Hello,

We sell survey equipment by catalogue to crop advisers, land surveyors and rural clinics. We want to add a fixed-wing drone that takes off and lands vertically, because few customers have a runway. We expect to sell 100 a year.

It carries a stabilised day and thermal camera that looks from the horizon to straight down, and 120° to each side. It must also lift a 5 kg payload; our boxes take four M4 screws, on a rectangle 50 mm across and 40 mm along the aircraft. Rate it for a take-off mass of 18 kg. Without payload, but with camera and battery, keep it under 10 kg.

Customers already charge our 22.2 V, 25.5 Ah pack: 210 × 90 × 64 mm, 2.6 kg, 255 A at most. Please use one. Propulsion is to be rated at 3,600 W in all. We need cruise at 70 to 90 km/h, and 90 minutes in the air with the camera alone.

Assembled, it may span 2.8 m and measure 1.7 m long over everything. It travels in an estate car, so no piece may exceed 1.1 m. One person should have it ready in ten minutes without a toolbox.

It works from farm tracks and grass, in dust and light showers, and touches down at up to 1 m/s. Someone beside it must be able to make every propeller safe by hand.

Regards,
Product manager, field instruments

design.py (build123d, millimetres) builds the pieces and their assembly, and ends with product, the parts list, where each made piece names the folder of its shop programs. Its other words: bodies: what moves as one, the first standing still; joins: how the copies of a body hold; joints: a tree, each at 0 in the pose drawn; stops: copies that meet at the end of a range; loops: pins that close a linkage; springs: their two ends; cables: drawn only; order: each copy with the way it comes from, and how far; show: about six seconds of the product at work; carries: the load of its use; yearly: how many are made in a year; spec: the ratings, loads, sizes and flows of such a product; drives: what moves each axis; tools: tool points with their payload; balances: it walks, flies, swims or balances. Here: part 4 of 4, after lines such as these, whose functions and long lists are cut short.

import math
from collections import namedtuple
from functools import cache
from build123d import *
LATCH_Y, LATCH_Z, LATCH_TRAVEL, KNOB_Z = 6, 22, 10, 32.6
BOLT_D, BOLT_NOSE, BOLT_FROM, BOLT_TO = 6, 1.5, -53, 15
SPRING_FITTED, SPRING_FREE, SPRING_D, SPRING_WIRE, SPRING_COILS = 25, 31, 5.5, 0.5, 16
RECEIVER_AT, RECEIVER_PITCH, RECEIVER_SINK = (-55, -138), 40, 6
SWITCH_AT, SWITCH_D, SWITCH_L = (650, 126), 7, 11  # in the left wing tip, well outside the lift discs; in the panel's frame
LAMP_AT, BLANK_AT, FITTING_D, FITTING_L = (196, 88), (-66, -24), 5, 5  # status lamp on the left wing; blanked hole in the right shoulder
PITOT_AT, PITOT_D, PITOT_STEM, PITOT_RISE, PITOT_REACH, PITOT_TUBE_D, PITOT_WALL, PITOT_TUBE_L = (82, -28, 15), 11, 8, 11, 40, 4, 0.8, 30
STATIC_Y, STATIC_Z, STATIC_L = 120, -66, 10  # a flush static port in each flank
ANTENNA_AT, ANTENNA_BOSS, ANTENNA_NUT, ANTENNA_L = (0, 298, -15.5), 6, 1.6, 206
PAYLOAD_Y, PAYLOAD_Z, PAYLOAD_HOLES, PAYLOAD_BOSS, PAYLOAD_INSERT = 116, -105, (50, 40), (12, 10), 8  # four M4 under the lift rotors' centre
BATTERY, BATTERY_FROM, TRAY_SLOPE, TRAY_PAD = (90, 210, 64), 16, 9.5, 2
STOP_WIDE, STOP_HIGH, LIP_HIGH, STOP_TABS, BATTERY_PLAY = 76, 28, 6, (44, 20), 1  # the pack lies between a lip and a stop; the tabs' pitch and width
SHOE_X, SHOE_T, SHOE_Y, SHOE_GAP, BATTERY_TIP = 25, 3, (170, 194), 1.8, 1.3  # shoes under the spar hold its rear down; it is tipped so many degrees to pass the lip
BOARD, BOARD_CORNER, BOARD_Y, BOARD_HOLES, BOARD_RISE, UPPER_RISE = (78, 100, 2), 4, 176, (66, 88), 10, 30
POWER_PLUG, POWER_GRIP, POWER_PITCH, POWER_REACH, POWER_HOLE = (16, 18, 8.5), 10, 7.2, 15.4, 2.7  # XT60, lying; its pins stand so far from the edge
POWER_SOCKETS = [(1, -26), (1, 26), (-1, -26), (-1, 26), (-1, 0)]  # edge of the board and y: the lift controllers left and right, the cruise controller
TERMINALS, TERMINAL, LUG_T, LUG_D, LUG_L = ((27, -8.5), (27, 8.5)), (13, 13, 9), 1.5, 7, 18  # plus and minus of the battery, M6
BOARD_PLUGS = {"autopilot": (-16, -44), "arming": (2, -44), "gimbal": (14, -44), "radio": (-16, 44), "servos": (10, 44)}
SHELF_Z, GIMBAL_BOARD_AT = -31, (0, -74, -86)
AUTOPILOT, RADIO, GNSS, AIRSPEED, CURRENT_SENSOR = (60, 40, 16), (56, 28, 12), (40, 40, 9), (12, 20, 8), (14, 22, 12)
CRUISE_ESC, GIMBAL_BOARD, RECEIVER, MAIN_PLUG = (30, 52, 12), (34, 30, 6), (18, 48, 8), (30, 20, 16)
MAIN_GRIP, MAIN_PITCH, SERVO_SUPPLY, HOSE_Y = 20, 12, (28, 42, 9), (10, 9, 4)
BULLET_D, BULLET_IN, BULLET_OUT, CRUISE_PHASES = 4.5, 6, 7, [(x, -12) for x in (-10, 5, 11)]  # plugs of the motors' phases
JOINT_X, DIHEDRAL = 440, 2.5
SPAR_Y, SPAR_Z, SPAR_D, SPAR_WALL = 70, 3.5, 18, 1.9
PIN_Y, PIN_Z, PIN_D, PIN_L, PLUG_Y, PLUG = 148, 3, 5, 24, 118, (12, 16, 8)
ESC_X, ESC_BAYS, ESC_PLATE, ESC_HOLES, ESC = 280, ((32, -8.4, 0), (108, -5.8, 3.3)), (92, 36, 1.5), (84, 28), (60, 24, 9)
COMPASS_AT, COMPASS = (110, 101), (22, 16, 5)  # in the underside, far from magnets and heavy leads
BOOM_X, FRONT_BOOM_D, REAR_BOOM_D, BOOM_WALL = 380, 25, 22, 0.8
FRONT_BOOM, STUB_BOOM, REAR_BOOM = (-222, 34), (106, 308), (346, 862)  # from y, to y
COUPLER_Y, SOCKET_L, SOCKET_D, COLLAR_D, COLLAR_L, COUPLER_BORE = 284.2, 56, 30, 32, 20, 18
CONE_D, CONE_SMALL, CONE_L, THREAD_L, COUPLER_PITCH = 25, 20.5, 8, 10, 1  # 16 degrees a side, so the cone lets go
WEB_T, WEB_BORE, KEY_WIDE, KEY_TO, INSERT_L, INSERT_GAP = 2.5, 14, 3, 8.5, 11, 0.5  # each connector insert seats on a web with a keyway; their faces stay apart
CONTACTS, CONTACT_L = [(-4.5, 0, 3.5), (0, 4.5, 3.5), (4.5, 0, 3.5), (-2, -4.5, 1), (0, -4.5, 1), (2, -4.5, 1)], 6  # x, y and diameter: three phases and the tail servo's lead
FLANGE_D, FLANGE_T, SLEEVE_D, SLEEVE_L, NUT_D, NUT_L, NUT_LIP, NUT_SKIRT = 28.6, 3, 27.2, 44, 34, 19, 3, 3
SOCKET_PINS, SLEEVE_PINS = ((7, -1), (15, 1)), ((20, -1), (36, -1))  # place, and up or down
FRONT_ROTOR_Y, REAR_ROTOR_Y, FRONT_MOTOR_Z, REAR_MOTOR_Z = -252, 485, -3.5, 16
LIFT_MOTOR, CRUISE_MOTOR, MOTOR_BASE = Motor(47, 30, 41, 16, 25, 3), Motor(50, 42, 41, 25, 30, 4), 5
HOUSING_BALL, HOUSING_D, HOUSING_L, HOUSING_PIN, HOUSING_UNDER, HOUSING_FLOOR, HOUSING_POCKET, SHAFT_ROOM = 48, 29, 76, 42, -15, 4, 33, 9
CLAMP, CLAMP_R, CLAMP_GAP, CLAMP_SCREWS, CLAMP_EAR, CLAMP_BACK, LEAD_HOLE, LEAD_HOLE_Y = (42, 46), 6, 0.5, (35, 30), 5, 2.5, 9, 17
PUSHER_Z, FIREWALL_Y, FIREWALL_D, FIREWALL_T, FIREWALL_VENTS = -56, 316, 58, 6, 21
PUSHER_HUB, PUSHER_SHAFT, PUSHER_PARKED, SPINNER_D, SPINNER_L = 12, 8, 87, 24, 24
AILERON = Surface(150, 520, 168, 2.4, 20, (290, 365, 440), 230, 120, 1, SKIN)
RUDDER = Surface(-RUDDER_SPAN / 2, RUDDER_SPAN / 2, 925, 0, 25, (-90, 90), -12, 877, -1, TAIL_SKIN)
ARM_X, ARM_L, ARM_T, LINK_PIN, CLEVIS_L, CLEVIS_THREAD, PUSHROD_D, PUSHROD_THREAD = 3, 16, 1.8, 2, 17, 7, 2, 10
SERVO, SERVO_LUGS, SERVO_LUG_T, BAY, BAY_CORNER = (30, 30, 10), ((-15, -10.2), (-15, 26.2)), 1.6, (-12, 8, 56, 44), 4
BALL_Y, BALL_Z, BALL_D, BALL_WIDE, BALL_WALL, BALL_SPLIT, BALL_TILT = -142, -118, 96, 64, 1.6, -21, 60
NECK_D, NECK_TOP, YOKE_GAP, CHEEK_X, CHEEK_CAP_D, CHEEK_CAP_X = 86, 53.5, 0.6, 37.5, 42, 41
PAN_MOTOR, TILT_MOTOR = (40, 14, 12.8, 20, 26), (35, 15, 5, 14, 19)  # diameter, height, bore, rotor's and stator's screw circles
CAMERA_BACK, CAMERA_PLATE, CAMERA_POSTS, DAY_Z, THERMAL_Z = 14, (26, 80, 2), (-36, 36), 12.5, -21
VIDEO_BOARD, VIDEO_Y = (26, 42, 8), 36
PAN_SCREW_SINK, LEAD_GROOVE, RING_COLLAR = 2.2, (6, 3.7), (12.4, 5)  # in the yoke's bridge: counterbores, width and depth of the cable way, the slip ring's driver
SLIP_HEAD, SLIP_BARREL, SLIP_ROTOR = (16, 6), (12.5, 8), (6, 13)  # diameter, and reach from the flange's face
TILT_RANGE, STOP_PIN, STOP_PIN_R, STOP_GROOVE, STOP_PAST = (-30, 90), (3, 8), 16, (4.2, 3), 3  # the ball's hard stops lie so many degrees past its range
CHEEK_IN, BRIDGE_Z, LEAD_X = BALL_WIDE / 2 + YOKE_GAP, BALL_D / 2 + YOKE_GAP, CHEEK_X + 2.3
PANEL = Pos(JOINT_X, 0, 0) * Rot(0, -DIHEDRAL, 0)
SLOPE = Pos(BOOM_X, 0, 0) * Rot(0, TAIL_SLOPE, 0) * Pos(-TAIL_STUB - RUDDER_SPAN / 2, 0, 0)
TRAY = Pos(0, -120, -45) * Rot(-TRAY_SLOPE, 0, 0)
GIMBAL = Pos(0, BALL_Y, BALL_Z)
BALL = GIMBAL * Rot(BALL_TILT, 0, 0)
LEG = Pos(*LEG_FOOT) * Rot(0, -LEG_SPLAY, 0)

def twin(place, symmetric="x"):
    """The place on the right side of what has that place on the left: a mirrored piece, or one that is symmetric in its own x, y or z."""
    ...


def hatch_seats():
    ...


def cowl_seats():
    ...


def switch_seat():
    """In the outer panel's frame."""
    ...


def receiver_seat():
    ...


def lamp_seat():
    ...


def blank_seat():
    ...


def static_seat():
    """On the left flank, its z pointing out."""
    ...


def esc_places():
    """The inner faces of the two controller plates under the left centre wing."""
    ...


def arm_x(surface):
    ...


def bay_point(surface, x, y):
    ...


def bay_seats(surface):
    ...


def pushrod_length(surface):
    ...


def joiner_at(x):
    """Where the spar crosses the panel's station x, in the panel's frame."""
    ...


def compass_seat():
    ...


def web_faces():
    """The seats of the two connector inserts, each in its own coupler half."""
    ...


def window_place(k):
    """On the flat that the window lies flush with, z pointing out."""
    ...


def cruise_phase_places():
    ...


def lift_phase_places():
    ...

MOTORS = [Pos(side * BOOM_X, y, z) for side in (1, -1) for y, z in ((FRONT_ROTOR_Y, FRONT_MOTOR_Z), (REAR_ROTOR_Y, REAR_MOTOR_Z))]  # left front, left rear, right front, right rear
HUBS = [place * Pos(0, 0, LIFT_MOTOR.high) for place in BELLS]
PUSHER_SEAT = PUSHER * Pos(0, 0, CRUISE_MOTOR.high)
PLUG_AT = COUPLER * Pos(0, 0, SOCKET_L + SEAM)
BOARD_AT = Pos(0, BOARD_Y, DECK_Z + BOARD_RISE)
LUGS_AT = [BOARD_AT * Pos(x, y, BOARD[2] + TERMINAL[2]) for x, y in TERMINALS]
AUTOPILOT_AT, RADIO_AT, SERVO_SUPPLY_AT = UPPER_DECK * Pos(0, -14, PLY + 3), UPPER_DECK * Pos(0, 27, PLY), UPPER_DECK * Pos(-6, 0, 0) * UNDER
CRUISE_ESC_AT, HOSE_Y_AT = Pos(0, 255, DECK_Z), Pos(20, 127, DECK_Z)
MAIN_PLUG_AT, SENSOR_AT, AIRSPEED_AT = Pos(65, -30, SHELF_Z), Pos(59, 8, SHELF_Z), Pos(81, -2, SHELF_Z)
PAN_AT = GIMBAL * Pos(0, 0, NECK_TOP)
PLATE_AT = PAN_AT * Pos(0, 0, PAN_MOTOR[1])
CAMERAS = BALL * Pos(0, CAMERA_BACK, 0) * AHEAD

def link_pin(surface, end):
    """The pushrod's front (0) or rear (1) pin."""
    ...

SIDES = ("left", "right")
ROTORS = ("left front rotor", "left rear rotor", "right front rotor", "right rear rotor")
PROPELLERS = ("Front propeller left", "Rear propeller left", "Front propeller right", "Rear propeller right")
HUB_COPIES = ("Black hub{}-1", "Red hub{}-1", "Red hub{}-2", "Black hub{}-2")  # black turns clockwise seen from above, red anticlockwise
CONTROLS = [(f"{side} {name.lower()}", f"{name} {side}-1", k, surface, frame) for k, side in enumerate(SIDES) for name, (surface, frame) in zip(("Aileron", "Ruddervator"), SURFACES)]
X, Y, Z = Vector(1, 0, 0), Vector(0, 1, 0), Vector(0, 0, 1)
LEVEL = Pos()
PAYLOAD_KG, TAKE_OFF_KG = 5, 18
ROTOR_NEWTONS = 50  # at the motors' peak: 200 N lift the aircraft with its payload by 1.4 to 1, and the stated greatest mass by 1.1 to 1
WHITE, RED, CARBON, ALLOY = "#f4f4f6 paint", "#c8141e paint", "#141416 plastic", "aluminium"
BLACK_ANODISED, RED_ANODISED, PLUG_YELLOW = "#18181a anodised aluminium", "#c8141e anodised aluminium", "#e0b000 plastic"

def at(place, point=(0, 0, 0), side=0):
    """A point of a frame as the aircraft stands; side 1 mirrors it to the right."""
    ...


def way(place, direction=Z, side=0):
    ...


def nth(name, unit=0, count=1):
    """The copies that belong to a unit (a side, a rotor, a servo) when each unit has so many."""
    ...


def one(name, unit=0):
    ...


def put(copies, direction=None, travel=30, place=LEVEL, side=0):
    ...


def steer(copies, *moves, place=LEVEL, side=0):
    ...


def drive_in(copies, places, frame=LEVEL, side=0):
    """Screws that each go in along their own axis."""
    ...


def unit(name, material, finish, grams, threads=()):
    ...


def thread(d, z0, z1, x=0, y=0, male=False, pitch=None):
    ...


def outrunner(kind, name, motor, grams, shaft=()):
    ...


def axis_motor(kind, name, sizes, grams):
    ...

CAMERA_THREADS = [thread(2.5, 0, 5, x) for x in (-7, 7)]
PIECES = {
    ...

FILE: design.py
    **outrunner("Cruise", "brushless outrunner motor 4125, 400 KV, 22.2 V 1000 W, with index sensor and knurled M8 driver", CRUISE_MOTOR, (32, 158, 100),
                [thread(PUSHER_SHAFT, CRUISE_MOTOR.high + PUSHER_HUB + 9, CRUISE_MOTOR.high + PUSHER_HUB - 2, male=True)]),
    "Front propeller left": unit("carbon propeller 17 x 8, clockwise", "carbon fibre", CARBON, 32),
    "Front propeller right": unit("carbon propeller 17 x 8, anticlockwise", "carbon fibre", CARBON, 32),
    "Rear propeller left": unit("carbon propeller 18 x 6, anticlockwise", "carbon fibre", CARBON, 32),
    "Rear propeller right": unit("carbon propeller 18 x 6, clockwise", "carbon fibre", CARBON, 32),
    "Pusher propeller": unit("carbon pusher propeller 15 x 10", "carbon fibre", CARBON, 28),
    "Servo case": unit("digital wing servo 30 x 10, metal gears, 7.4 V 0.7 N m", ALLOY, BLACK_ANODISED, 24),
    "Servo arm": unit("digital wing servo 30 x 10, metal gears, 7.4 V 0.7 N m", ALLOY, RED_ANODISED, 2),
    **axis_motor("Pan", "hollow-shaft brushless gimbal motor 40 x 14 with encoder, 12 V 6 W", PAN_MOTOR, (32, 22)),
    **axis_motor("Tilt", "hollow-shaft brushless gimbal motor 35 x 15 with encoder, 12 V 5 W", TILT_MOTOR, (27, 19)),
    "Slip ring body": unit("capsule slip ring 12.5, 18 ways 2 A", "ABS", "black plastic", 4),
    "Slip ring rotor": unit("capsule slip ring 12.5, 18 ways 2 A", "ABS", "black plastic", 1),
    "Day camera": unit("4K block camera module, 12 V 3 W", ALLOY, BLACK_ANODISED, 55, CAMERA_THREADS),
    "Thermal camera": unit("thermal camera core 640 x 512, 12 V 1 W", ALLOY, BLACK_ANODISED, 30, CAMERA_THREADS),
    "Camera inertial sensor": unit("inertial sensor module, 5 V", "FR4", "green plastic", 1.5),
    "Video board": unit("video encoder board with two camera ports and Ethernet, 12 V 2.5 W", "FR4", "green plastic", 10),
    "Gimbal controller": unit("two-axis gimbal controller with inertial sensor, 12 V 1.5 A", "FR4", "green plastic", 9),
    "Battery": unit("lithium polymer battery pack 6S, 22.2 V 25.5 Ah, 10 C, 255 A, with fuse, protection and thermistor", "PVC", "#2f4f8f plastic", 2600),
    "Battery plug": unit("keyed anti-spark battery plug with 10 mm pins, 180 A, 300 A peak", "PA6", PLUG_YELLOW, 22),
    "Battery socket": unit("keyed battery socket with 10 mm pins, 180 A, 300 A peak", "PA6", PLUG_YELLOW, 20),
    "Battery terminal": unit("M6 board terminal 13 x 13, 250 A", "brass", "tin", 11, [thread(6, TERMINAL[2], 1)]),
    "Battery lug": unit("crimp ring lug M6, 16 mm2", "copper", "tin", 5),
    "Power socket": unit("keyed board socket XT60PW, 60 A", "PA6", PLUG_YELLOW, 4.5),
    "Power plug": unit("keyed plug XT60, 60 A", "PA6", PLUG_YELLOW, 3.5),
    **{f"{kind} phase plug": unit("bullet plug 3.5, 60 A", "brass", "brass", 1) for kind in ("Lift", "Cruise")},
    "Servo supply": unit("servo regulator, 22.2 V to 7.4 V, 10 A", ALLOY, BLACK_ANODISED, 18),
    "Current sensor": unit("Hall current sensor 300 A, 5 V", "PA6", "black plastic", 10),
    "Lift controller": unit("brushless speed controller 6S 60 A, opto-coupled input", ALLOY, BLACK_ANODISED, 38),
    "Cruise controller": unit("brushless speed controller 6S 60 A, opto-coupled input, with propeller parking", ALLOY, BLACK_ANODISED, 48),
    "Autopilot": unit("VTOL autopilot with inertial sensors and two supply inputs, 5 V 3 W", ALLOY, "dark grey paint", 50),
    "Radio": unit("digital data and video radio, 1 W, 12 V", ALLOY, ALLOY, 36),
    "Satellite receiver": unit("PPK satellite receiver with patch antenna, 5 V", "ABS", "white plastic", 26),
    "Compass": unit("potted three-axis compass with CAN bus, 5 to 9 V", "ABS", "white plastic", 3),
    "Control receiver": unit("radio control receiver, 5 V", "ABS", "black plastic", 9, [thread(3, 0, 5, y=side * RECEIVER_PITCH / 2) for side in (-1, 1)]),
    "Airspeed sensor": unit("differential pressure sensor 1 psi with barometer on its static port, 5 V", "ABS", "black plastic", 3.5),
    "Static hose connector": unit("three-way hose connector 1.6", "PA6", "white plastic", 0.3),
    "Arming switch": unit("latching push switch 7, 5 V 1 A", "ABS", "black plastic", 1.5),
    "Status lamp": unit("panel LED 5, 5 V", "ABS", "black plastic", 0.4),
    "Blanking plug": unit("blanking plug 5", "PA6", "black plastic", 0.15),
    "Antenna": unit("omnidirectional whip antenna 7 dBi, SMA", "TPE", "black plastic", 20, [thread(6.35, 0, 7, pitch=0.706)]),
    "Antenna nut": unit("SMA panel nut 1/4-36", "brass", "brass", 0.3, [thread(6.35, 0, ANTENNA_NUT, pitch=0.706)]),
    "Antenna socket": unit("SMA bulkhead socket", "brass", "brass", 4, [thread(6.35, 7.5, -1, male=True, pitch=0.706)]),
    "Wing socket": unit("nine-pin wing socket, 5 A", "PA6", "green plastic", 2),
    "Wing plug": unit("nine-pin wing plug, 5 A", "PA6", "green plastic", 2),
    "Boom socket insert": unit("keyed round connector insert 18, 3 x 60 A and 3 signal sockets, floating crimp contacts", "PA6", "black plastic", 6),
    "Boom plug insert": unit("keyed round connector insert 18, 3 x 60 A and 3 signal pins, floating crimp contacts", "PA6", "black plastic", 6),
}
PIECES["Coupler socket"]["threads"] = [thread(SOCKET_D, SOCKET_L, SOCKET_L - THREAD_L, male=True, pitch=COUPLER_PITCH)]
PIECES["Coupler nut"]["threads"] = [thread(SOCKET_D, NUT_LIP - NUT_L + NUT_SKIRT, -3, pitch=COUPLER_PITCH)]
PIECES["Pushrod"]["threads"] = [thread(PUSHROD_D, end, end + run * PUSHROD_THREAD, male=True) for end, run in ((0, 1), (pushrod_length(AILERON), -1))]

BODIES = {
    "airframe": ["Pod belly-1"],
    **{name: [one("Lift motor bell", k), HUB_COPIES[k].format(""), HUB_COPIES[k].format(" cap"), one(PROPELLERS[k]), *nth("Hub screw", k, 2), *nth("Propeller screw", k, 2)] for k, name in enumerate(ROTORS)},
    "pusher": ["Cruise motor bell-1", "Pusher propeller-1", "Spinner nut-1"],
    **{name: [copy] for name, copy, *_ in CONTROLS},
    **{f"{name} servo": [one("Servo arm", k)] for k, (name, *_) in enumerate(CONTROLS)},
    **{f"{name} rod": [one("Pushrod", k), *nth("Clevis", k, 2), *nth("Clevis pin", k, 2)] for k, (name, *_) in enumerate(CONTROLS)},
    "yoke": ["Yoke-1", "Pan rotor-1", *nth("Pan rotor screw", 0, 4), "Slip ring rotor-1", *nth("Cheek cap", 0, 2), "Tilt stator-1", *nth("Tilt stator screw", 0, 4),
             "Trunnion-1", "Trunnion grommet-1", *nth("Trunnion screw", 0, 2), "Tilt bearing inner ring-1", "Tilt stop pin-1"],
    "ball": ["Ball body-1", "Ball front-1", *nth("Ball front screw", 0, 4), "Tilt rotor-1", *nth("Tilt rotor screw", 0, 4), "Tilt bearing outer ring-1", "Day window-1", "Thermal window-1",
             "Camera plate-1", "Day camera-1", "Thermal camera-1", "Camera inertial sensor-1", "Video board-1", *nth("Camera screw", 0, 4), *nth("Camera plate screw", 0, 2)],
    "latch": ["Latch bolt-1", "Latch knob-1", "Latch screw-1"],
}


def joined(how, host, *copies):
    return [[copy, host, how] for copy in copies]


def side_joins(k):
    side = SIDES[k]
    wing, root, tip, socket = (f"{name} {side}-1" for name in ("Centre wing", "Panel root", "Wing tip", "Tail socket"))
    wing_ribs, tail_ribs = [one(name, k) for name in ("Inner rib", "Middle rib", "Outer rib")], nth("Tail rib", k, 2)
    wing_inside = [root, tip, *wing_ribs, one("Wing web", k), f"Wing nose strip {side}-1", f"Wing servo frame {side}-1"]
    tail_inside = ["Tail top-1", socket, *tail_ribs, one("Tail web", k), one("Tail nose strip", k), f"Tail servo frame {side}-1"]
    *wing_pins, tail_pin = nth("Boom pin", k, 3)
    front_grommet, rear_grommet = nth("Lead grommet", k, 2)
    return [*joined("glue", wing, "Pod back-1", "Centre spar-1", one("Front boom", k), one("Boom stub", k), *wing_pins, one("Wing socket", k)),
            *(join for bay in (2 * k, 2 * k + 1) for join in (*joined("glue", one("Controller plate", bay), one("Lift controller", bay)),
                                                              *joined("press", one("Lift controller", bay), *nth("Lift phase plug", bay, 3)))),
            *joined("glue", one("Coupler socket", k), one("Boom stub", k), one("Boom socket insert", k)),
            *joined("glue", one("Coupler plug", k), one("Rear boom", k), one("Boom plug insert", k)),
            *joined("glue", one("Front motor housing", k), one("Front boom", k), front_grommet),
            *joined("clamp", one("Rear boom", k), one("Rear motor saddle", k), one("Rear motor strap", k)),
            *joined("glue", one("Rear motor saddle", k), rear_grommet), *joined("press", one("Rear motor saddle", k), one("Saddle pin", k)),
            *joined("glue", one("Panel spar", k), root, tip, *wing_ribs),
            *joined("glue", root, one("Incidence pin", k), one("Wing plug", k), one("Compass", k), one("Wing hinge wire", k)),
            *joined("press", root, one("Tongue insert", k)),  # melted in
            *joined("glue", f"Upper wing skin {side}-1", *wing_inside), *joined("glue", f"Lower wing skin {side}-1", *wing_inside, f"Upper wing skin {side}-1"),
            *joined("glue", one("Tail spar", k), "Tail top-1", socket, *tail_ribs),
            *joined("glue", one("Upper tail skin", k), *tail_inside), *joined("glue", one("Lower tail skin", k), *tail_inside, one("Upper tail skin", k)),
            *joined("glue", socket, one("Rear boom", k), tail_pin, one("Tail hinge wire", k), one("Tail bumper", k)),
            *joined("glue", one("Wing web", k), one("Hinge lug", 2 * k)), *joined("glue", one("Tail web", k), one("Hinge lug", 2 * k + 1)),
            *joined("press", one("Leg", k), one("Leg foot", k))]


# Screws in metal threads are set with medium thread locker
JOINS = [
    *joined("glue", "Pod belly-1", "Pod back-1", "Pod nose-1", "Battery tray-1", "Rear tray frame-1", "Front deck frame-1", "Rear deck frame-1",
            "Battery socket-1", "Current sensor-1", "Airspeed sensor-1", *nth("Static port", 0, 2)),
    *joined("press", "Pod belly-1", *nth("Payload insert", 0, 4)),  # melted in
    *joined("glue", "Motor cowl-1", "Firewall-1"),
    *joined("glue", "Pod back-1", "Centre spar-1", "Pitot mast-1", "Blanking plug-1"), *joined("glue", "Centre wing left-1", "Status lamp-1"),
    *joined("glue", "Wing tip left-1", "Arming switch-1"),
    *joined("glue", "Pod nose-1", "Magnet-1", "Magnet-2", "Nose deck-1", "Gimbal controller-1"),
    *joined("press", "Pod nose-1", *nth("Isolator insert", 0, 4)),  # melted in
    *joined("glue", "Nose cover-1", "Magnet-3", "Magnet-4"), *joined("magnet", "Magnet-1", "Magnet-3"), *joined("magnet", "Magnet-2", "Magnet-4"),
    *joined("glue", "Pitot mast-1", "Pitot tube-1"),
    *joined("glue", "Battery tray-1", "Rear tray frame-1", "Battery lip-1", "Battery stop-1", "Battery pad-1"),
    *joined("tie", "Battery tray-1", *nth("Battery strap", 0, 2)), *joined("tie", "Battery-1", *nth("Battery strap", 0, 2)),
    *joined("press", "Battery socket-1", "Battery plug-1"), *joined("press", "Cruise controller-1", *nth("Cruise phase plug", 0, 3)),
    *joined("solder", "Power board-1", *nth("Power socket", 0, 5), *nth("Battery terminal", 0, 2)),
    *(join for k in range(5) for join in joined("press", one("Power socket", k), one("Power plug", k))),
    *joined("glue", "Lower deck-1", "Front deck frame-1", "Rear deck frame-1", "Cruise controller-1", "Static hose connector-1"),
    *joined("glue", "Upper deck-1", "Autopilot damper-1", "Radio-1", "Servo supply-1"), *joined("glue", "Autopilot damper-1", "Autopilot-1"),
    *joined("glue", "Nose deck-1", "Satellite receiver-1"),
    *side_joins(0), *side_joins(1),
    *(join for k in range(8) for join in joined("press", one("Clevis", k), one("Clevis pin", k))),  # clipped in
    *(join for k in range(4) for join in joined("glue", one("Pushrod", k), *nth("Clevis", k, 2))),  # thread locker, once the length is set
    *joined("glue", "Pan stator-1", "Slip ring body-1"),
    *joined("glue", "Yoke-1", "Slip ring rotor-1", "Tilt stop pin-1", *nth("Cheek cap", 0, 2)),
    *joined("glue", "Ball body-1", "Tilt bearing outer ring-1", "Video board-1"), *joined("glue", "Trunnion-1", "Tilt bearing inner ring-1", "Trunnion grommet-1"),
    *joined("glue", "Ball front-1", "Day window-1", "Thermal window-1"),
    *joined("glue", "Camera plate-1", "Camera inertial sensor-1"),
]


def hinge(name, on, place, axis=Z, side=0, moves=None, **more):
    return {"name": name, "type": "hinge", "on": on, "moves": moves or name, "at": at(place, side=side), "axis": way(place, axis, side)} | more


def control_joints(name, _, side, surface, frame):
    """Servo arm, pushrod and surface make a parallelogram, so the surface turns as the servo does."""
    throw = [-surface.throw, surface.throw]
    return [hinge(f"{name} servo", "airframe", frame * Pos(arm_x(surface), surface.servo_y, surface.z), X, side, range=throw),
            hinge(f"{name} rod", f"{name} servo", frame * link_pin(surface, 0), X, side),
            hinge(name, "airframe", frame * Pos(arm_x(surface), surface.y, surface.z), X, side, range=throw)]


JOINTS = [
    *(hinge(name, "airframe", place) for name, place in zip(ROTORS, HUBS)),
    hinge("pusher", "airframe", PUSHER_SEAT),
    *(joint for control in CONTROLS for joint in control_joints(*control)),
    hinge("camera pan", "airframe", PAN_AT, moves="yoke", range=[-150, 150]),
    hinge("camera tilt", "yoke", GIMBAL, X, moves="ball", range=[end - BALL_TILT for end in TILT_RANGE]),  # from 30 up to straight down
    {"name": "cover latch", "type": "slide", "on": "airframe", "moves": "latch", "at": at(LEVEL, (0, LATCH_Y, LATCH_Z)), "axis": way(LEVEL, Y), "range": [0, LATCH_TRAVEL]},
]

DRIVES = [
    *({"joint": name, "by": [one("Lift motor base", k), one("Lift motor bell", k)], "rated": 0.9, "peak": 1.2, "speed": 39600} for k, name in enumerate(ROTORS)),
    {"joint": "pusher", "by": ["Cruise motor base-1", "Cruise motor bell-1"], "rated": 1.1, "peak": 1.4, "speed": 45000},
    *({"joint": f"{name} servo", "by": [one("Servo case", k), one("Servo arm", k)], "rated": 0.5, "peak": 0.7, "speed": 400} for k, (name, *_) in enumerate(CONTROLS)),
    {"joint": "camera pan", "by": ["Pan stator-1", "Pan rotor-1"], "rated": 0.08, "peak": 0.12, "speed": 60},
    {"joint": "camera tilt", "by": ["Tilt stator-1", "Tilt rotor-1"], "rated": 0.06, "peak": 0.09, "speed": 60},
]


def motor(kind, k=0):
    return [one(f"{kind} motor {part}", k) for part in ("base", "windings", "bell")]


def pod_steps():
    return [
        put("Pod belly-1"), put(nth("Payload insert", 0, 4), -Z, 12), *(put(one("Static port", k), Z, 15, static_seat(), k) for k in (0, 1)),
        *(step for k in (0, 1) for step in (put(one("Leg", k), -Z, 60, LEG, k), put(one("Leg foot", k), -Z, 15, LEG, k),
                                            steer(one("Leg nut", k), (0, 4, 0), (-40, 0, 0), (0, 0, 60), side=k), put(one("Leg screw", k), -Y, 40))),
        put(["Front deck frame-1", "Rear deck frame-1"], Z, 90), put("Rear tray frame-1", Z, 90, TRAY),
        {"group": "lower deck", "steps": [
            put("Lower deck-1"), put(nth("Short standoff", 0, 4), Z), put(nth("Deck screw", 0, 8)[::2], -Z, 12), put(["Cruise controller-1", "Static hose connector-1"], Z)]},
        put("@lower deck", Z, 70),
        {"group": "tray", "steps": [put("Battery tray-1"), put(["Battery lip-1", "Battery stop-1"], Z, place=TRAY), put("Battery pad-1", Z, place=TRAY)]},
        put("@tray", Z, 80), put(["Current sensor-1", "Airspeed sensor-1", "Battery socket-1"], Z, 20),
        {"group": "back", "steps": [
            put("Pod back-1"), put("Blanking plug-1", Z, 10, blank_seat()), put("Pitot mast-1", Z, 15), put("Pitot tube-1", -Y),
            put("Latch spring-1", -Y, 100), put("Latch bolt-1", -Y, 80), put("Latch knob-1", Z, 15), put("Latch screw-1", Z, 20)]},
        put("@back", Z, 50),
        {"group": "cowl", "steps": [
            put("Motor cowl-1"), put("Firewall-1", -Y, 50), put(motor("Cruise"), Y, 30), put(nth("Cruise motor washer", 0, 4), -Y, 40), put(nth("Cruise motor screw", 0, 4), -Y, 50),
            steer("Antenna socket-1", (0, 0, -18), (0, -40, 0)), put("Antenna nut-1", Z, 15), put("Antenna-1", Z, 15)]},
        put("@cowl", Y, 30), *drive_in(nth("Cowl screw", 0, 4), cowl_seats()),
        steer(nth("Cruise phase plug", 0, 3), (0, 0, 10), (0, -40, 0), (0, 0, 80)),
    ]


def hatch_steps():
    """Once the wings' leads hang in the pod, all of this goes in through the top hatch, and comes out the same way."""
    return [
        {"group": "power", "steps": [put("Power board-1"), put([*nth("Power socket", 0, 5), *nth("Battery terminal", 0, 2)], Z, 15)]},
        put("@power", Z, 100), put(nth("Long standoff", 0, 4), Z, 100),
        *(steer(copy, (edge * 10, 0, 0), (0, 0, 15), (-edge * 45, 0, 0), (0, 0, 85)) for copy, (edge, _) in zip(nth("Power plug", 0, 5), POWER_SOCKETS)),
        steer(nth("Battery lug", 0, 2), (0, 0, 5), (-20, 0, 0), (0, 0, 80)), put(nth("Terminal screw", 0, 2), Z, 85),
        {"group": "avionics", "steps": [put("Upper deck-1"), put("Servo supply-1", -Z), put("Autopilot damper-1", Z), put("Autopilot-1", Z), put("Radio-1", Z)]},
        put("@avionics", Z, 75), put(nth("Deck screw", 0, 8)[1::2], Z, 65),
        put("Top hatch-1", Z, 15), *drive_in(nth("Top hatch screw", 0, 4), hatch_seats()),
    ]


def nose_steps():
    tilt_rotor = [one(name) for name in ("Tilt stator", "Tilt rotor")]
    return [
        {"group": "cameras", "steps": [put("Camera plate-1"), put(["Day camera-1", "Thermal camera-1"], Z, 20, CAMERAS), put(nth("Camera screw", 0, 4), -Z, 10, CAMERAS),
                                       put("Camera inertial sensor-1", -Z, 10, CAMERAS)]},
        {"group": "ball", "steps": [
            put("Ball body-1"), put(tilt_rotor, X, 20), put(nth("Tilt rotor screw", 0, 4), -X, 8), put(["Tilt bearing inner ring-1", "Tilt bearing outer ring-1"], -X, 10),
            put("Video board-1", Z, 70, CAMERAS), put("@cameras", Z, 60, CAMERAS), put(nth("Camera plate screw", 0, 2), Z, 45, CAMERAS), put("Ball front-1", Z, 30, CAMERAS), put(nth("Ball front screw", 0, 4), Z, 25, CAMERAS),
            put("Day window-1", Z, 10, BALL * window_place(0)), put("Thermal window-1", Z, 10, BALL * window_place(1))]},
        {"group": "turret", "steps": [
            put("Yoke-1"), put(["Pan stator-1", "Pan rotor-1"], Z, 20), put(nth("Pan rotor screw", 0, 4), -Z, 12), put(["Slip ring body-1", "Slip ring rotor-1"], Z, 25),
            put("@ball", -Z, 110), put(nth("Tilt stator screw", 0, 4), X, 20), put("Tilt stop pin-1", -X, 15),
            put("Trunnion-1", -X, 25), put("Trunnion grommet-1", -X, 20), put(nth("Trunnion screw", 0, 2), -X, 15), put("Cheek cap-1", X, 10), put("Cheek cap-2", -X, 10)]},
        {"group": "nose", "steps": [
            put("Pod nose-1"), put(["Magnet-1", "Magnet-2"], Z, 10), put(nth("Isolator insert", 0, 4), Z, 15), put(nth("Isolator", 0, 4), Z, 15), put("Nose deck-1", Z),
            put("Satellite receiver-1", Z), put("Gimbal controller-1", Z, 40), put("Gimbal plate-1", Z), put(nth("Isolator screw", 0, 4), Z, 10),
            put("@turret", -Z, 60), put(nth("Pan stator screw", 0, 4), Z, 10)]},
        steer("@nose", (0, -10, 2), (0, -100, 0)),
    ]


def centre_wing_steps(k):
    plates, screws, pins = nth("Controller plate", k, 2), nth("Controller plate screw", k, 8), nth("Housing pin screw", k, 2)
    bays = [step for bay, place in enumerate(esc_places()) for step in (
        {"group": f"controller {2 * k + bay + 1}", "steps": [
            put(plates[bay]), put(one("Lift controller", 2 * k + bay), Z, 10, place, k), put(nth("Lift phase plug", 2 * k + bay, 3), X, 10, place, k)]},
        put(f"@controller {2 * k + bay + 1}", -Z, 20, place, k), put(screws[4 * bay:4 * bay + 4], -Z, 15, place, k))]
    return [put(f"Centre wing {SIDES[k]}-1", X, 340, side=k), put(one("Wing socket", k), X, 20, side=k),
            put(one("Boom stub", k), Y, 200), put(one("Coupler socket", k), Y, 40), put(one("Boom socket insert", k), Y, 40), put(one("Coupler O-ring", k), Y, 20),
            *(put(copy, Z * up, 10) for copy, (_, up) in zip(nth("Socket pin screw", k, 2), SOCKET_PINS)),
            put(one("Front boom", k), -Y, 60), put(nth("Boom pin", k, 3)[:2], -Z, 10),
            {"group": f"{SIDES[k]} front drive", "steps": [
                put(one("Front motor housing", k)), put(one("Lead grommet", 2 * k), Y, 60), put(motor("Lift", 2 * k), Z, 25), put(nth("Front motor screw", k, 4), -Z, 20)]},
            put(f"@{SIDES[k]} front drive", -Y, 60), put(pins[0], X, 10, side=k), put(pins[1], -X, 10, side=k), *bays]


def surface_steps(u, kind, wire):
    """Hinge, servo and linkage of a closed panel."""
    _, copy, k, surface, frame = CONTROLS[u]
    fit = lambda copies, direction, travel: put(copies, direction, travel, frame, k)
    clevises, pins = nth("Clevis", u, 2), nth("Clevis pin", u, 2)
    return [fit(one("Hinge lug", u), Y, 15), fit(copy, Y, 25), wire,
            fit([one("Servo case", u), one("Servo arm", u)], -Z, 25), fit(nth("Servo screw", u, 2), -Z, 20),
            fit(f"{kind} servo hatch {SIDES[k]}-1", -Z, 25), *drive_in(nth("Servo hatch screw", u, 4), bay_seats(surface), frame, k),
            {"group": f"pushrod {u + 1}", "steps": [put(one("Pushrod", u)), fit(clevises[0], -Y, 12), fit(clevises[1], Y, 12)]},
            fit(f"@pushrod {u + 1}", -Z, 15), fit(pins, X, 10)]


def panel_steps(k):
    side = SIDES[k]
    fit = lambda copies, direction, travel: put(copies, direction, travel, PANEL, k)
    along_spar = joiner_at(100) - joiner_at(0)
    thread_on = lambda copy, travel: fit(copy, along_spar.normalized(), travel)
    return [{"group": f"{side} panel", "steps": [
        put(one("Panel spar", k)), thread_on(f"Panel root {side}-1", 600), put(one("Tongue insert", k), -Z, 10), put([one("Incidence pin", k), one("Wing plug", k)], -X, 20, side=k),
        put(one("Compass", k), Z, 10, compass_seat(), k),
        *(thread_on(one(name, k), 360) for name in ("Inner rib", "Middle rib", "Outer rib")), thread_on(f"Wing tip {side}-1", 50),
        *([] if k else [put("Arming switch-1", Z, 15, PANEL * switch_seat())]),
        fit(f"Lower wing skin {side}-1", -Z, 20), fit(f"Wing servo frame {side}-1", Z, 30), fit(one("Wing web", k), Z, 30),
        fit(f"Wing nose strip {side}-1", Z, 25), fit(f"Upper wing skin {side}-1", Z, 25),
        *surface_steps(2 * k, "Wing", fit(one("Wing hinge wire", k), -X, 560))]},
        put(f"@{side} panel", X, 140, side=k), put(one("Wing screw", k), -Z, 20)]


def slope_steps(k):
    side = SIDES[k]
    fit = lambda copies, direction, travel: put(copies, direction, travel, SLOPE, k)
    return [fit(one("Tail spar", k), X, 50), *(fit(copy, X, 300) for copy in nth("Tail rib", k, 2)), fit(f"Tail socket {side}-1", X, 50),
            fit(one("Lower tail skin", k), -Z, 20), fit(f"Tail servo frame {side}-1", Z, 25), fit(one("Tail web", k), Z, 25),
            fit(one("Tail nose strip", k), Z, 20), fit(one("Upper tail skin", k), Z, 20),
            *surface_steps(2 * k + 1, "Tail", fit(one("Tail hinge wire", k), X, 420)), put(one("Tail bumper", k), -Z, 10),
            put(one("Rear boom", k), -Y, 100), put(nth("Boom pin", k, 3)[2], -Z, 10),
            {"group": f"{side} rear drive", "steps": [
                put(one("Rear motor saddle", k)), put([one("Saddle pin", k), one("Lead grommet", 2 * k + 1)], Z, 12), put(motor("Lift", 2 * k + 1), Z, 10), put(nth("Rear motor screw", k, 4), -Z, 25)]},
            put(f"@{side} rear drive", Z, 20), put(one("Rear motor strap", k), -Z, 20), put(nth("Strap screw", k, 4), -Z, 15),
            {"group": f"{side} coupler", "steps": [put(one("Coupler plug", k)), put(one("Coupler nut", k), Y, 70), put(one("Boom plug insert", k), -Y, 30)]},
            put(f"@{side} coupler", -Y, 50), *(put(copy, Z * up, 10) for copy, (_, up) in zip(nth("Plug pin screw", k, 2), SLEEVE_PINS))]


def rotor_steps(k):
    screws = nth("Hub screw", k, 2)
    return [{"group": ROTORS[k], "steps": [put(HUB_COPIES[k].format("")), put(one(PROPELLERS[k]), Z, 10), put(HUB_COPIES[k].format(" cap"), Z, 10), put(nth("Propeller screw", k, 2), Z, 25)]},
            put(f"@{ROTORS[k]}", Z, 15), put(screws[0], X, 25, HUBS[k]), put(screws[1], -X, 25, HUBS[k])]


ORDER = [
    *pod_steps(), *nose_steps(),
    put("Centre spar-1", X, 600), *centre_wing_steps(0), *centre_wing_steps(1), put("Status lamp-1", Z, 10, lamp_seat()), *hatch_steps(),
    {"group": "tail", "steps": [put("Tail top-1"), *slope_steps(0), *slope_steps(1)]}, put("@tail", Y, 50),  # both coupler nuts are then screwed home by hand
    *panel_steps(0), *panel_steps(1),
    *(step for k in range(4) for step in rotor_steps(k)), put("Pusher propeller-1", Y, 30), put("Spinner nut-1", Y, 15),
    steer("Battery-1", (0, 0, 0.2), (0, -240, 0), place=TRAY * Rot(-BATTERY_TIP, 0, 0))
    | {"turn": {"at": at(TRAY, (0, BATTERY_FROM + BATTERY[1], STOP_HIGH)), "axis": way(TRAY, X), "angle": -BATTERY_TIP}},
    put(nth("Battery strap", 0, 2)) | {"in_place": "tied"}, put("Battery plug-1", -Y, 15),
    {"group": "cover", "steps": [put("Nose cover-1"), put(["Magnet-3", "Magnet-4"], -Z, 10), put("Control receiver-1", -Z, 10, receiver_seat()), put(nth("Receiver screw", 0, 2), Z, 10, receiver_seat())]},
    steer("@cover", (0, 0, 6), (0, -40, 4), (0, 0, 80)) | {"aside": {copy: way(LEVEL, Y * LATCH_TRAVEL) for copy in BODIES["latch"]}},
]

PLUS, MINUS, SIGNAL, HOSE = "red rubber", "black rubber", "dark grey rubber", "clear"
THREE_CORE, FOUR_CORE, PHASES = (MINUS, PLUS, SIGNAL), (MINUS, PLUS, SIGNAL, SIGNAL), (MINUS,) * 3


def lead(d, finish, *corners, body="airframe", side=0, bend=5):
    """A cable along straight runs, eased round each corner by a radius of so many diameters."""
    points = [c.position if isinstance(c, Location) else Vector(c) for c in corners]
    runs = [b - a for a, b in zip(points, points[1:])]
    turns = [0, *(math.tan(math.radians(a.get_angle(b)) / 2) for a, b in zip(runs, runs[1:])), 0]
    room = [0.96 * run.length / (a + b + 1e-9) for run, a, b in zip(runs, turns, turns[1:])]
    through = [(points[0], runs[0])]
    for k in range(1, len(runs)):
        before, after = runs[k - 1].normalized(), runs[k].normalized()
        cut = turns[k] * min(room[k - 1], room[k], max(bend * d, 2 * d / turns[k]))
        start, end = points[k] - before * cut, points[k] + after * cut
        weight = 1 / math.hypot(1, turns[k])
        middle = ((start + end) / 2 + points[k] * weight) / (1 + weight)
        through += [(start, before), (middle, before + after), (end, after)]
    through.append((points[-1], runs[-1]))
    return {"d": d, "finish": finish, "through": [[body, at(LEVEL, point, side), way(LEVEL, run.normalized(), side)] for point, run in through]}


def cores(d, across, *corners, finishes=THREE_CORE, **more):
    """Leads side by side."""
    points = [c.position if isinstance(c, Location) else Vector(c) for c in corners]
    return [lead(d, finish, *(p + across * d * (k - (len(finishes) - 1) / 2) for p in points), **more) for k, finish in enumerate(finishes)]


def within(frame, *corners):
    return [frame * Pos(*corner) for corner in corners]


def off_board(name, rise):
    """A lead's first two corners: in one of the power board's small plugs, and straight above."""
    x, y = BOARD_PLUGS[name]
    return within(BOARD_AT, (x, y, BOARD[2]), (x, y, BOARD[2] + rise))


def off_plug(socket, rear, reach):
    """A lead's first two corners, out of the front (0) or rear (1) pole of a power plug."""
    edge, y = POWER_SOCKETS[socket]
    return [BOARD_AT * Pos(edge * (BOARD[0] / 2 + POWER_GRIP + out), y + (rear - 0.5) * POWER_PITCH, BOARD[2] + POWER_PLUG[2] / 2) for out in (0, reach)]


def autopilot_port(y, z, reach):
    """A lead's first two corners, out of the autopilot's left side."""
    return within(AUTOPILOT_AT, (AUTOPILOT[0] / 2, y, z), (AUTOPILOT[0] / 2 + reach, y, z))


def side_cables(k):
    front, rear = esc_places()
    half, boom = ESC[0] / 2, BOOM_X
    socket_tail, plug_tail = STUB_BOOM[1], (PLUG_AT * Pos(0, 0, web_faces()[1] + WEB_T)).position.Y
    into = lambda bay, y, z=4: within(bay, (-half - 12, y, z + 1), (-half, y, z))
    phase = lambda bay, n: within(bay * lift_phase_places()[n + 1], (0, 0, BULLET_OUT), (-1, 0, BULLET_OUT + 10))
    wire = lambda d, finish, *corners: lead(d, finish, *corners, side=k)
    ribbon = lambda *corners, **more: cores(1, Z, *corners, side=k, bend=8, **more)
    cables = []
    for n in (0, 1):
        finish = (MINUS, PLUS)[n ^ k]  # the right side's plugs are turned, not mirrored
        cables += [wire(3.4, finish, *off_plug(0, n, 13 + 6 * n), (76 + 4 * n, 62 - 8 * n, -46 - 3 * n), (78 + 4 * n, 41 - 8 * n, -20), (82 + 4 * n, 38 - 8 * n, 2), (215, 38 - 8 * n, 2), *into(front, 4 - 8 * n)),
                   wire(3.4, finish, *off_plug(1, n, 12), (59, 196 + 7 * n, -21 + 4 * n), (66 + 5 * n, 126 + 6 * n, -10 + 4 * n), (92, 112 + 5 * n, 3), (215, 110 + 5 * n, 3), *into(rear, 1 + 5 * n))]
    cables += [wire(1.8, SIGNAL, *autopilot_port(-14, 4, 22), (53, 52, -15), (62, 44, 5), (215, 44, 4), *into(front, 8, 6)),
               wire(1.8, SIGNAL, *autopilot_port(-14, 12, 10), (52, 106, 4), (215, 105, 3), *into(rear, -5))]
    for n, (x, y, _) in zip((1, 0, -1), CONTACTS):
        spread, (across, high) = 3.2 * n, (1.5 * n, 0.6 if n else -2)  # the three lie in a triangle in the grommets
        up = (boom - across, REAR_ROTOR_Y + LEAD_HOLE_Y + high + 0.3)
        cables += [
            wire(3, MINUS, *phase(front, n), (345, 45 + spread, 3 + spread), (boom + spread, 45 + spread / 2, 2 + spread), (boom + spread, 0, spread),
                 *within(MOTORS[0], (across, HOUSING_L, high), (across, LIFT_MOTOR.d / 2 - 1, high), (across, 13.5, high + 3.3))),
            wire(3, MINUS, *phase(rear, n), (345, 97 + spread, 2 + spread), (boom - spread, 96, spread), (boom - spread, 140, spread / 2), (boom + x, socket_tail, -y)),
            wire(3, MINUS, (boom + x, plug_tail, -y), (boom - spread, 460, -4), (*up, -6 + 3 * (n == 0)), (*up, REAR_MOTOR_Z + MOTOR_BASE + 0.7))]
    servo = lambda s, frame: within(frame, (*bay_point(s, -60, 8), s.z), (*bay_point(s, -SERVO[0], 8), s.z))
    return [*cables,
            *ribbon(*autopilot_port(-18, 13, 7), (47, 95, 4), (215, 95, 5), (340, 90, 6), (402, 90, 6), (412, PLUG_Y, SPAR_Z), (JOINT_X - PLUG[0], PLUG_Y, SPAR_Z), finishes=FOUR_CORE),
            *ribbon((JOINT_X + PLUG[0], PLUG_Y, SPAR_Z), (JOINT_X + 30, PLUG_Y, SPAR_Z + 0.5), *servo(AILERON, PANEL)),
            wire(1.5, SIGNAL, (JOINT_X + PLUG[0], PLUG_Y - 4, SPAR_Z), (JOINT_X + 30, PLUG_Y - 4, SPAR_Z + 1), *within(compass_seat(), (0, 0, -14), (0, 0, -COMPASS[2]))),
            *ribbon(*autopilot_port(-16, 8, 9), (50, 100, 1), (215, 100, 6), (322, 100, 7), (340, 86, 0), (360, 91, -2), (boom + 6, 92, -2), (boom + 6, 140, 0), (boom, 280, 4), (boom, socket_tail, 4)),
            *ribbon((boom, plug_tail, 4), (boom, 360, 4), (boom + 6, 400, 3), (boom + 6, 520, 0), (boom, 878, 0), *within(SLOPE, (RUDDER.x1 - 30, 882, 0)), *servo(RUDDER, SLOPE))]


def power_cables():
    socket = MAIN_PLUG_AT.position + Z * MAIN_PLUG[2] / 2
    plus, minus, z = socket.X - MAIN_PITCH / 2, socket.X + MAIN_PITCH / 2, socket.Z
    plug_tail, socket_tail, sensor = socket.Y - MAIN_PLUG[1] / 2 - MAIN_GRIP, socket.Y + MAIN_PLUG[1] / 2, SENSOR_AT.position.Y
    lug = lambda pole, reach: within(LUGS_AT[pole], (LUG_L + reach, 0, LUG_D / 2 - 0.5), (LUG_L, 0, LUG_D / 2 - 0.5))
    deck, windings = CRUISE_ESC_AT.position + Z * CRUISE_ESC[2], FIREWALL_Y + MOTOR_BASE + 0.7
    vents = [(-13, PUSHER_Z + 13), (12, PUSHER_Z + 14.8), (14.2, PUSHER_Z + 12.4)]
    to_wing = lambda rise: ((215, 97.5, 5 + rise), (339, 91.5, 6.5 + rise), (401, 91.5, 6.5 + rise), (411, PLUG_Y + 1.5, SPAR_Z + rise), (JOINT_X - PLUG[0], PLUG_Y + 1.5, SPAR_Z + rise))
    return [
        lead(LUG_D, PLUS, TRAY * Pos(10, BATTERY_FROM, 24), (10, -129, z + 1), (plus, -129, z), (plus, plug_tail, z)),
        lead(LUG_D, MINUS, TRAY * Pos(10 - MAIN_PITCH, BATTERY_FROM, 24), (10 - MAIN_PITCH, -141, z + 3), (minus, -141, z), (minus, plug_tail, z)),
        lead(LUG_D, PLUS, (plus, socket_tail, z), (plus, sensor - CURRENT_SENSOR[1] / 2, z)),
        lead(LUG_D, PLUS, (plus, sensor + CURRENT_SENSOR[1] / 2, z), (plus, 60, z), (64, 115, -43), *lug(0, 23)),
        lead(LUG_D, MINUS, (minus, socket_tail, z), (minus, 60, z), (73, 135, -33), *lug(1, 24)),
        *(lead(4, finish, *off_plug(4, n, 20.5 - 4.5 * n), (-56 + 4 * n, 231 - 4 * n, -68.5), (-34, 243 - 6 * n, -67), (-CRUISE_ESC[0] / 2, 243 - 6 * n, -67)) for n, finish in enumerate((PLUS, MINUS))),
        *(lead(3, MINUS, *within(CRUISE_ESC_AT * place, (0, 0, BULLET_OUT), (0, 0, BULLET_OUT + 12)), (x, FIREWALL_Y - 14, z), (x, windings, z)) for place, (x, z) in zip(cruise_phase_places(), vents)),
        lead(1.2, SIGNAL, (0, deck.Y + CRUISE_ESC[1] / 2, -66), (0, 290, -66), (0, 302, PUSHER_Z - 4.8), (0, FIREWALL_Y, PUSHER_Z - 4.8)),
        lead(1.8, SIGNAL, (-12, 234, deck.Z), (-12, 234, -12.5), (-12, 182, -12.5)),
        lead(2.4, SIGNAL, *off_board("autopilot", 15), (-16, 119, -36), (-16, 119, -17), (-16, 142, -17)),
        *cores(1.8, X, *off_board("servos", 25.5), *within(SERVO_SUPPLY_AT, (9, -SERVO_SUPPLY[1] / 2, 4.5)), finishes=(MINUS, PLUS)),
        *cores(1.8, X, *within(SERVO_SUPPLY_AT, (0, SERVO_SUPPLY[1] / 2, 4.5), (0, 57, 4.5)), (-6, 119, -17), (-6, 142, -17), finishes=(MINUS, PLUS)),
        lead(2, SIGNAL, *off_board("radio", 17), (-22, 234, -36), (-22, 234, -22), (-22, 217, -22)),
        # to the arming switch and back: in the centre wing, then past the servo and through the ribs to the left tip
        lead(1, PLUS, *off_board("arming", 20), (46, 117, -34), (50, 95, -10), (62, 97.5, 4.5), *to_wing(0.5), bend=8),
        lead(1, PLUS, *autopilot_port(3, 10, 24), (63, 120, -16), (64, 98, -8), (74, 97.5, 3.5), *to_wing(-0.5), bend=8),
        *cores(1, Z, (JOINT_X + PLUG[0], PLUG_Y - 2, SPAR_Z), (JOINT_X + 30, PLUG_Y - 2, SPAR_Z + 0.5),
               *within(PANEL, (130, 112.5, 3), (176, 99.8, 3), (254, 99.8, 3), (284, 120, 3), (510, 129.5, 2.5), (552, 129.5, 2.5)),
               *within(PANEL * switch_seat(), (-20, 0, -8.5), (-SWITCH_D / 2, 0, -8.5)), finishes=(PLUS, PLUS), bend=8),
    ]

def pod_cables():
    gimbal = Pos(*GIMBAL_BOARD_AT)
    from_right = lambda y, z, reach: [twin(corner) for corner in autopilot_port(y, z, reach)]
    hose = lambda *corners, **more: lead(PITOT_TUBE_D - 2 * PITOT_WALL, HOSE, *corners, **more)
    ports = [[flank * Pos(0, 0, z) for z in (-STATIC_L, -STATIC_L - 10)] for flank in (static_seat(), twin(static_seat()))]
    to_slip_ring = lambda x: (*within(gimbal, (x, -10, 6), (x, -10, 18)), (x, -100, -60), (x, -118, -59), *within(PLATE_AT, (x, 24, 4), (x, math.sqrt((SLIP_HEAD[0] / 2) ** 2 - x ** 2), 4)))
    to_pan = lambda x: (*within(gimbal, (x, -10, 6), (x, -10, 19)), (x, -104, -59), PLATE_AT * Pos(x, math.sqrt((PAN_MOTOR[0] / 2) ** 2 - x ** 2), -2.1))
    return [
        lead(2, SIGNAL, *off_board("gimbal", 14), (50, 119, -47), (50, -32, -47), *within(gimbal, (50, 0, 3), (17, 0, 3))),
        lead(1.8, SIGNAL, (-24, 142, -20), (-24, 128, -20), (-49, 118, -32), (-50, 90, -47), (-50, -32, -47), *within(gimbal, (-50, 0, 3), (-17, 0, 3))),
        lead(1.8, SIGNAL, *within(RADIO_AT, (-RADIO[0] / 2, -7, 5), (-46, -7, 5)), (-53, 120, -40), (-51, -100, -40), *within(PLATE_AT, (-50, 0, 8), (-20, 0, 4), (-SLIP_HEAD[0] / 2, 0, 4))),
        lead(2, SIGNAL, (10, 182, -20.5), (10, 189, -20.5)),
        lead(2.5, MINUS, (4, 217, -22), (4, 245, -22), (0, 275, -43), (0, ANTENNA_AT[1], -43), (0, ANTENNA_AT[1], ANTENNA_AT[2] - ANTENNA_BOSS - 9)),
        lead(2.4, SIGNAL, (-10, -202, -53), (-10, -192, -52), (-40, -175, -38), (-56, -90, -26), (-56, 120, -26), *from_right(-6, 4, 26)[::-1]),
        lead(1.8, SIGNAL, *within(receiver_seat(), (0, -24, -10), (0, -42, -13)), (-38, -195, -33), (-58, -180, -44), (-66, -140, -36), (-60, -40, -18), (-60, 110, -22),
             *from_right(-2, 8, 26)[::-1]),  # its loop lets the cover be laid aside
        lead(1.8, SIGNAL, (84, 8, -26), (84, 18, -24), (70, 30, -13), (58, 70, -14), (59, 120, -19), *autopilot_port(-6, 4, 27)[::-1]),
        lead(1.8, SIGNAL, (55, 12, -19), (55, 12, -10), (50, 45, -20), (49, 120, -27), *autopilot_port(-2, 8, 19)[::-1]),
        lead(1.5, SIGNAL, *within(lamp_seat(), (0, 0, -FITTING_L), (0, 0, -15)), (150, 91, 2), (42, 91, 3), (12, 125, -12), (12, 142, -12)),
        hose(*within(Pos(*PITOT_AT), (0, 12 - PITOT_REACH, PITOT_RISE), (0, 0, PITOT_RISE), (0, 0, -42)), (82, -12, -27), bend=4.15),
        *(hose(*port, *within(HOSE_Y_AT, (x, -2, 2), (math.copysign(HOSE_Y[0] / 2, x), -2, 2))) for port, x in zip(ports, (22, -60))),
        hose(*within(HOSE_Y_AT, (0, -HOSE_Y[1] / 2, 2), (0, -13, 3)), (56, 113, -62), (66, 60, -44), (78, 34, -28), (79, 8, -27.5)),
        *cores(1, X, *to_pan(8), finishes=PHASES), lead(1.2, SIGNAL, *to_pan(11)),
        *cores(1, X, *to_slip_ring(-3), finishes=PHASES), *cores(1, X, *to_slip_ring(2), finishes=FOUR_CORE),
    ]


def camera_cables():
    rotor_end, groove = NECK_TOP + PAN_MOTOR[1] - SLIP_ROTOR[1], NECK_TOP - LEAD_GROOVE[1] + 0.9
    from_slip_ring = lambda side: within(GIMBAL, (side, 0, rotor_end), (side, 0, groove), (side * LEAD_X, 0, groove))
    to_tilt = cores(1, Y, *from_slip_ring(1), *within(GIMBAL, (LEAD_X + 0.4, 0, 0), (33, 0, 0), (29, 0, 1.8)), finishes=(*PHASES, SIGNAL), body="yoke", bend=4)
    in_yoke = cores(1, Y, *from_slip_ring(-1), *within(GIMBAL, (-LEAD_X, 0, 18), (-43, 0, 11), (-43, 0, 0), (-36, 0, 0)), finishes=FOUR_CORE, body="yoke", bend=4)
    board, up = VIDEO_Y - VIDEO_BOARD[2] / 2, (BALL * Pos(Z)).position - BALL.position
    in_ball = [*cores(1, up, *within(BALL, (-25, 0, 0.5), (-19, 0, 0.5), (-19, board, 0.5), (-VIDEO_BOARD[0] / 2, board, 0.5)), body="ball"),
               lead(1, SIGNAL, *within(BALL, (-25, 0, -1.5), (-19, 0, -1.5), (-19, 17.5, -4), (-9, 17.5, -4)), body="ball")]
    to_camera = lambda x, z: cores(1, up, *within(BALL, (x, 8, z), (-20, 8, z), (-20, board, z), (-VIDEO_BOARD[0] / 2, board, z)), body="ball")
    return [*to_tilt, *(a | {"through": a["through"] + b["through"]} for a, b in zip(in_yoke, in_ball)), *to_camera(-13, DAY_Z), *to_camera(-10.5, THERMAL_Z + 4)]


# Supply: 6S battery, 22.2 V, 255 A, fused in the pack > anti-spark plug, which isolates everything > Hall sensor > the power board's M6 terminals, all in 16 mm2.
# It gives 60 A in hover, 125 A with the payload, and 245 A for seconds with all five motors and the regulators at their peak.
# 22.2 V, 4 x 45 A peak: power board > XT60 plugs > 12 AWG pairs in the centre wing > four 60 A lift controllers > bullet plugs > three 12 AWG PTFE phases each in the booms;
#   the rear ones pass the couplers' inserts, whose crimp contacts unlatch when a motor is changed.
# 22.2 V, 59 A peak: power board > XT60 plug > 12 AWG pair > 60 A cruise controller > bullet plugs > three phases through the firewall.
# The motors brake electrically. The pusher's index sensor has a lead to its controller, which parks the blades level: upright, they would strike the ground.
# 5 V, 3 A regulator on its own fuse > autopilot, which feeds the satellite and control receivers, the air data and current sensors and the status lamp by one cable each.
#   If that rail fails, the autopilot runs on from the servo rail.
# 5 V > arming switch in the left wing tip, by two pins of the wing plug each way > the plus pins of the autopilot's motor header > the opto-couplers of all five controllers, by their signal leads. With the switch open no
#   command reaches a motor, whatever the autopilot does; in flight the radio's kill command stops them. The arming lead's plug has four ways, and enters no 12 V socket.
# 7.4 V, 10 A servo supply on its own fuse > autopilot's servo rail > four servos of 2 A peak: in the tail through the couplers, in the wings through the wing plugs,
#   which also carry the CAN pair of each panel's compass.
# 12 V, 3 A regulator on its own fuse > radio, and gimbal controller > the pan motor's three phases and encoder, and 14 ways of the slip ring: the tilt motor's three phases
#   and encoder, and through the trunnion the inertial sensor, and 12 V and Ethernet of the video board, which feeds and reads both cameras.
# The Ethernet lead runs from the slip ring to the radio, and a data lead from the gimbal controller to the autopilot.
# Air data: the pitot's hose, and one from the two static ports, go to the two sides of the airspeed sensor.
CABLES = [*side_cables(0), *side_cables(1), *power_cables(), *pod_cables(), *camera_cables()]


def spin(turns):
    return {name: sense * 360 * turns for name, sense in zip(ROTORS, (-1, 1, 1, -1))}


def steering(roll, pitch):
    return {"left aileron servo": roll, "right aileron servo": roll, "left ruddervator servo": pitch, "right ruddervator servo": -pitch}


product = {
    "name": "Fixed-wing VTOL survey drone",
    "yearly": 100,
    "pieces": PIECES,
    "bodies": BODIES,
    "joins": JOINS,
    "joints": JOINTS,
    "loops": [{"between": [f"{name} rod", name], "at": at(frame * link_pin(surface, 1), side=k), "axis": way(frame, X, k)} for name, _, k, surface, frame in CONTROLS],
    "stops": [{"joint": "cover latch", "at": end, "between": ["Latch knob-1", "Pod back-1"]} for end in (0, LATCH_TRAVEL)],
    "springs": [{"copy": "Latch spring-1", "from": ["latch", at(LEVEL, (0, BOLT_TO, LATCH_Z))], "to": ["airframe", at(LEVEL, (0, BOLT_TO + SPRING_FITTED, LATCH_Z))]}],
    "drives": DRIVES,
    "tools": [{"on": "Day camera-1", "at": at(BALL * window_place(0)), "payload_kg": 0}, {"on": "Pod belly-1", "at": at(LEVEL, (0, PAYLOAD_Y, PAYLOAD_Z)), "payload_kg": PAYLOAD_KG}],
    "carries": [{"on": nth("Payload insert", 0, 4), "newtons": 9.81 * PAYLOAD_KG}],
    "balances": True,  # it flies; with its centre of gravity a tenth of a chord ahead of the neutral point, and within 20 of the lift rotors' centre
    "cables": CABLES,
    "order": ORDER,
    "show": [
        {"move": spin(3), "seconds": 1.5, "steady": True},  # hover
        {"move": spin(5) | {"pusher": 1080} | steering(0, 20), "seconds": 1.2, "steady": True},  # transition
        {"move": {"pusher": 2160, "camera pan": 80, "camera tilt": -50} | steering(18, -20), "seconds": 1.2},  # cruise and survey
        {"move": {"pusher": 3240, "camera pan": -80, "camera tilt": 20} | steering(-18, 10), "seconds": 1.3},
        {"move": spin(7) | {"pusher": 3600, "camera pan": 0, "camera tilt": 0} | steering(0, 0), "seconds": 1.2},  # landing
    ],
    "spec": {"grams": 9100, "size": [2500, 1500, None], "volts": 22.2, "watts": 3600,
             "loads": [{"on": one("Lift motor base", k), "newtons": max(ROTOR_NEWTONS, 9.81 * TAKE_OFF_KG / 4), "way": way(LEVEL)} for k in (0, 1)]},
}
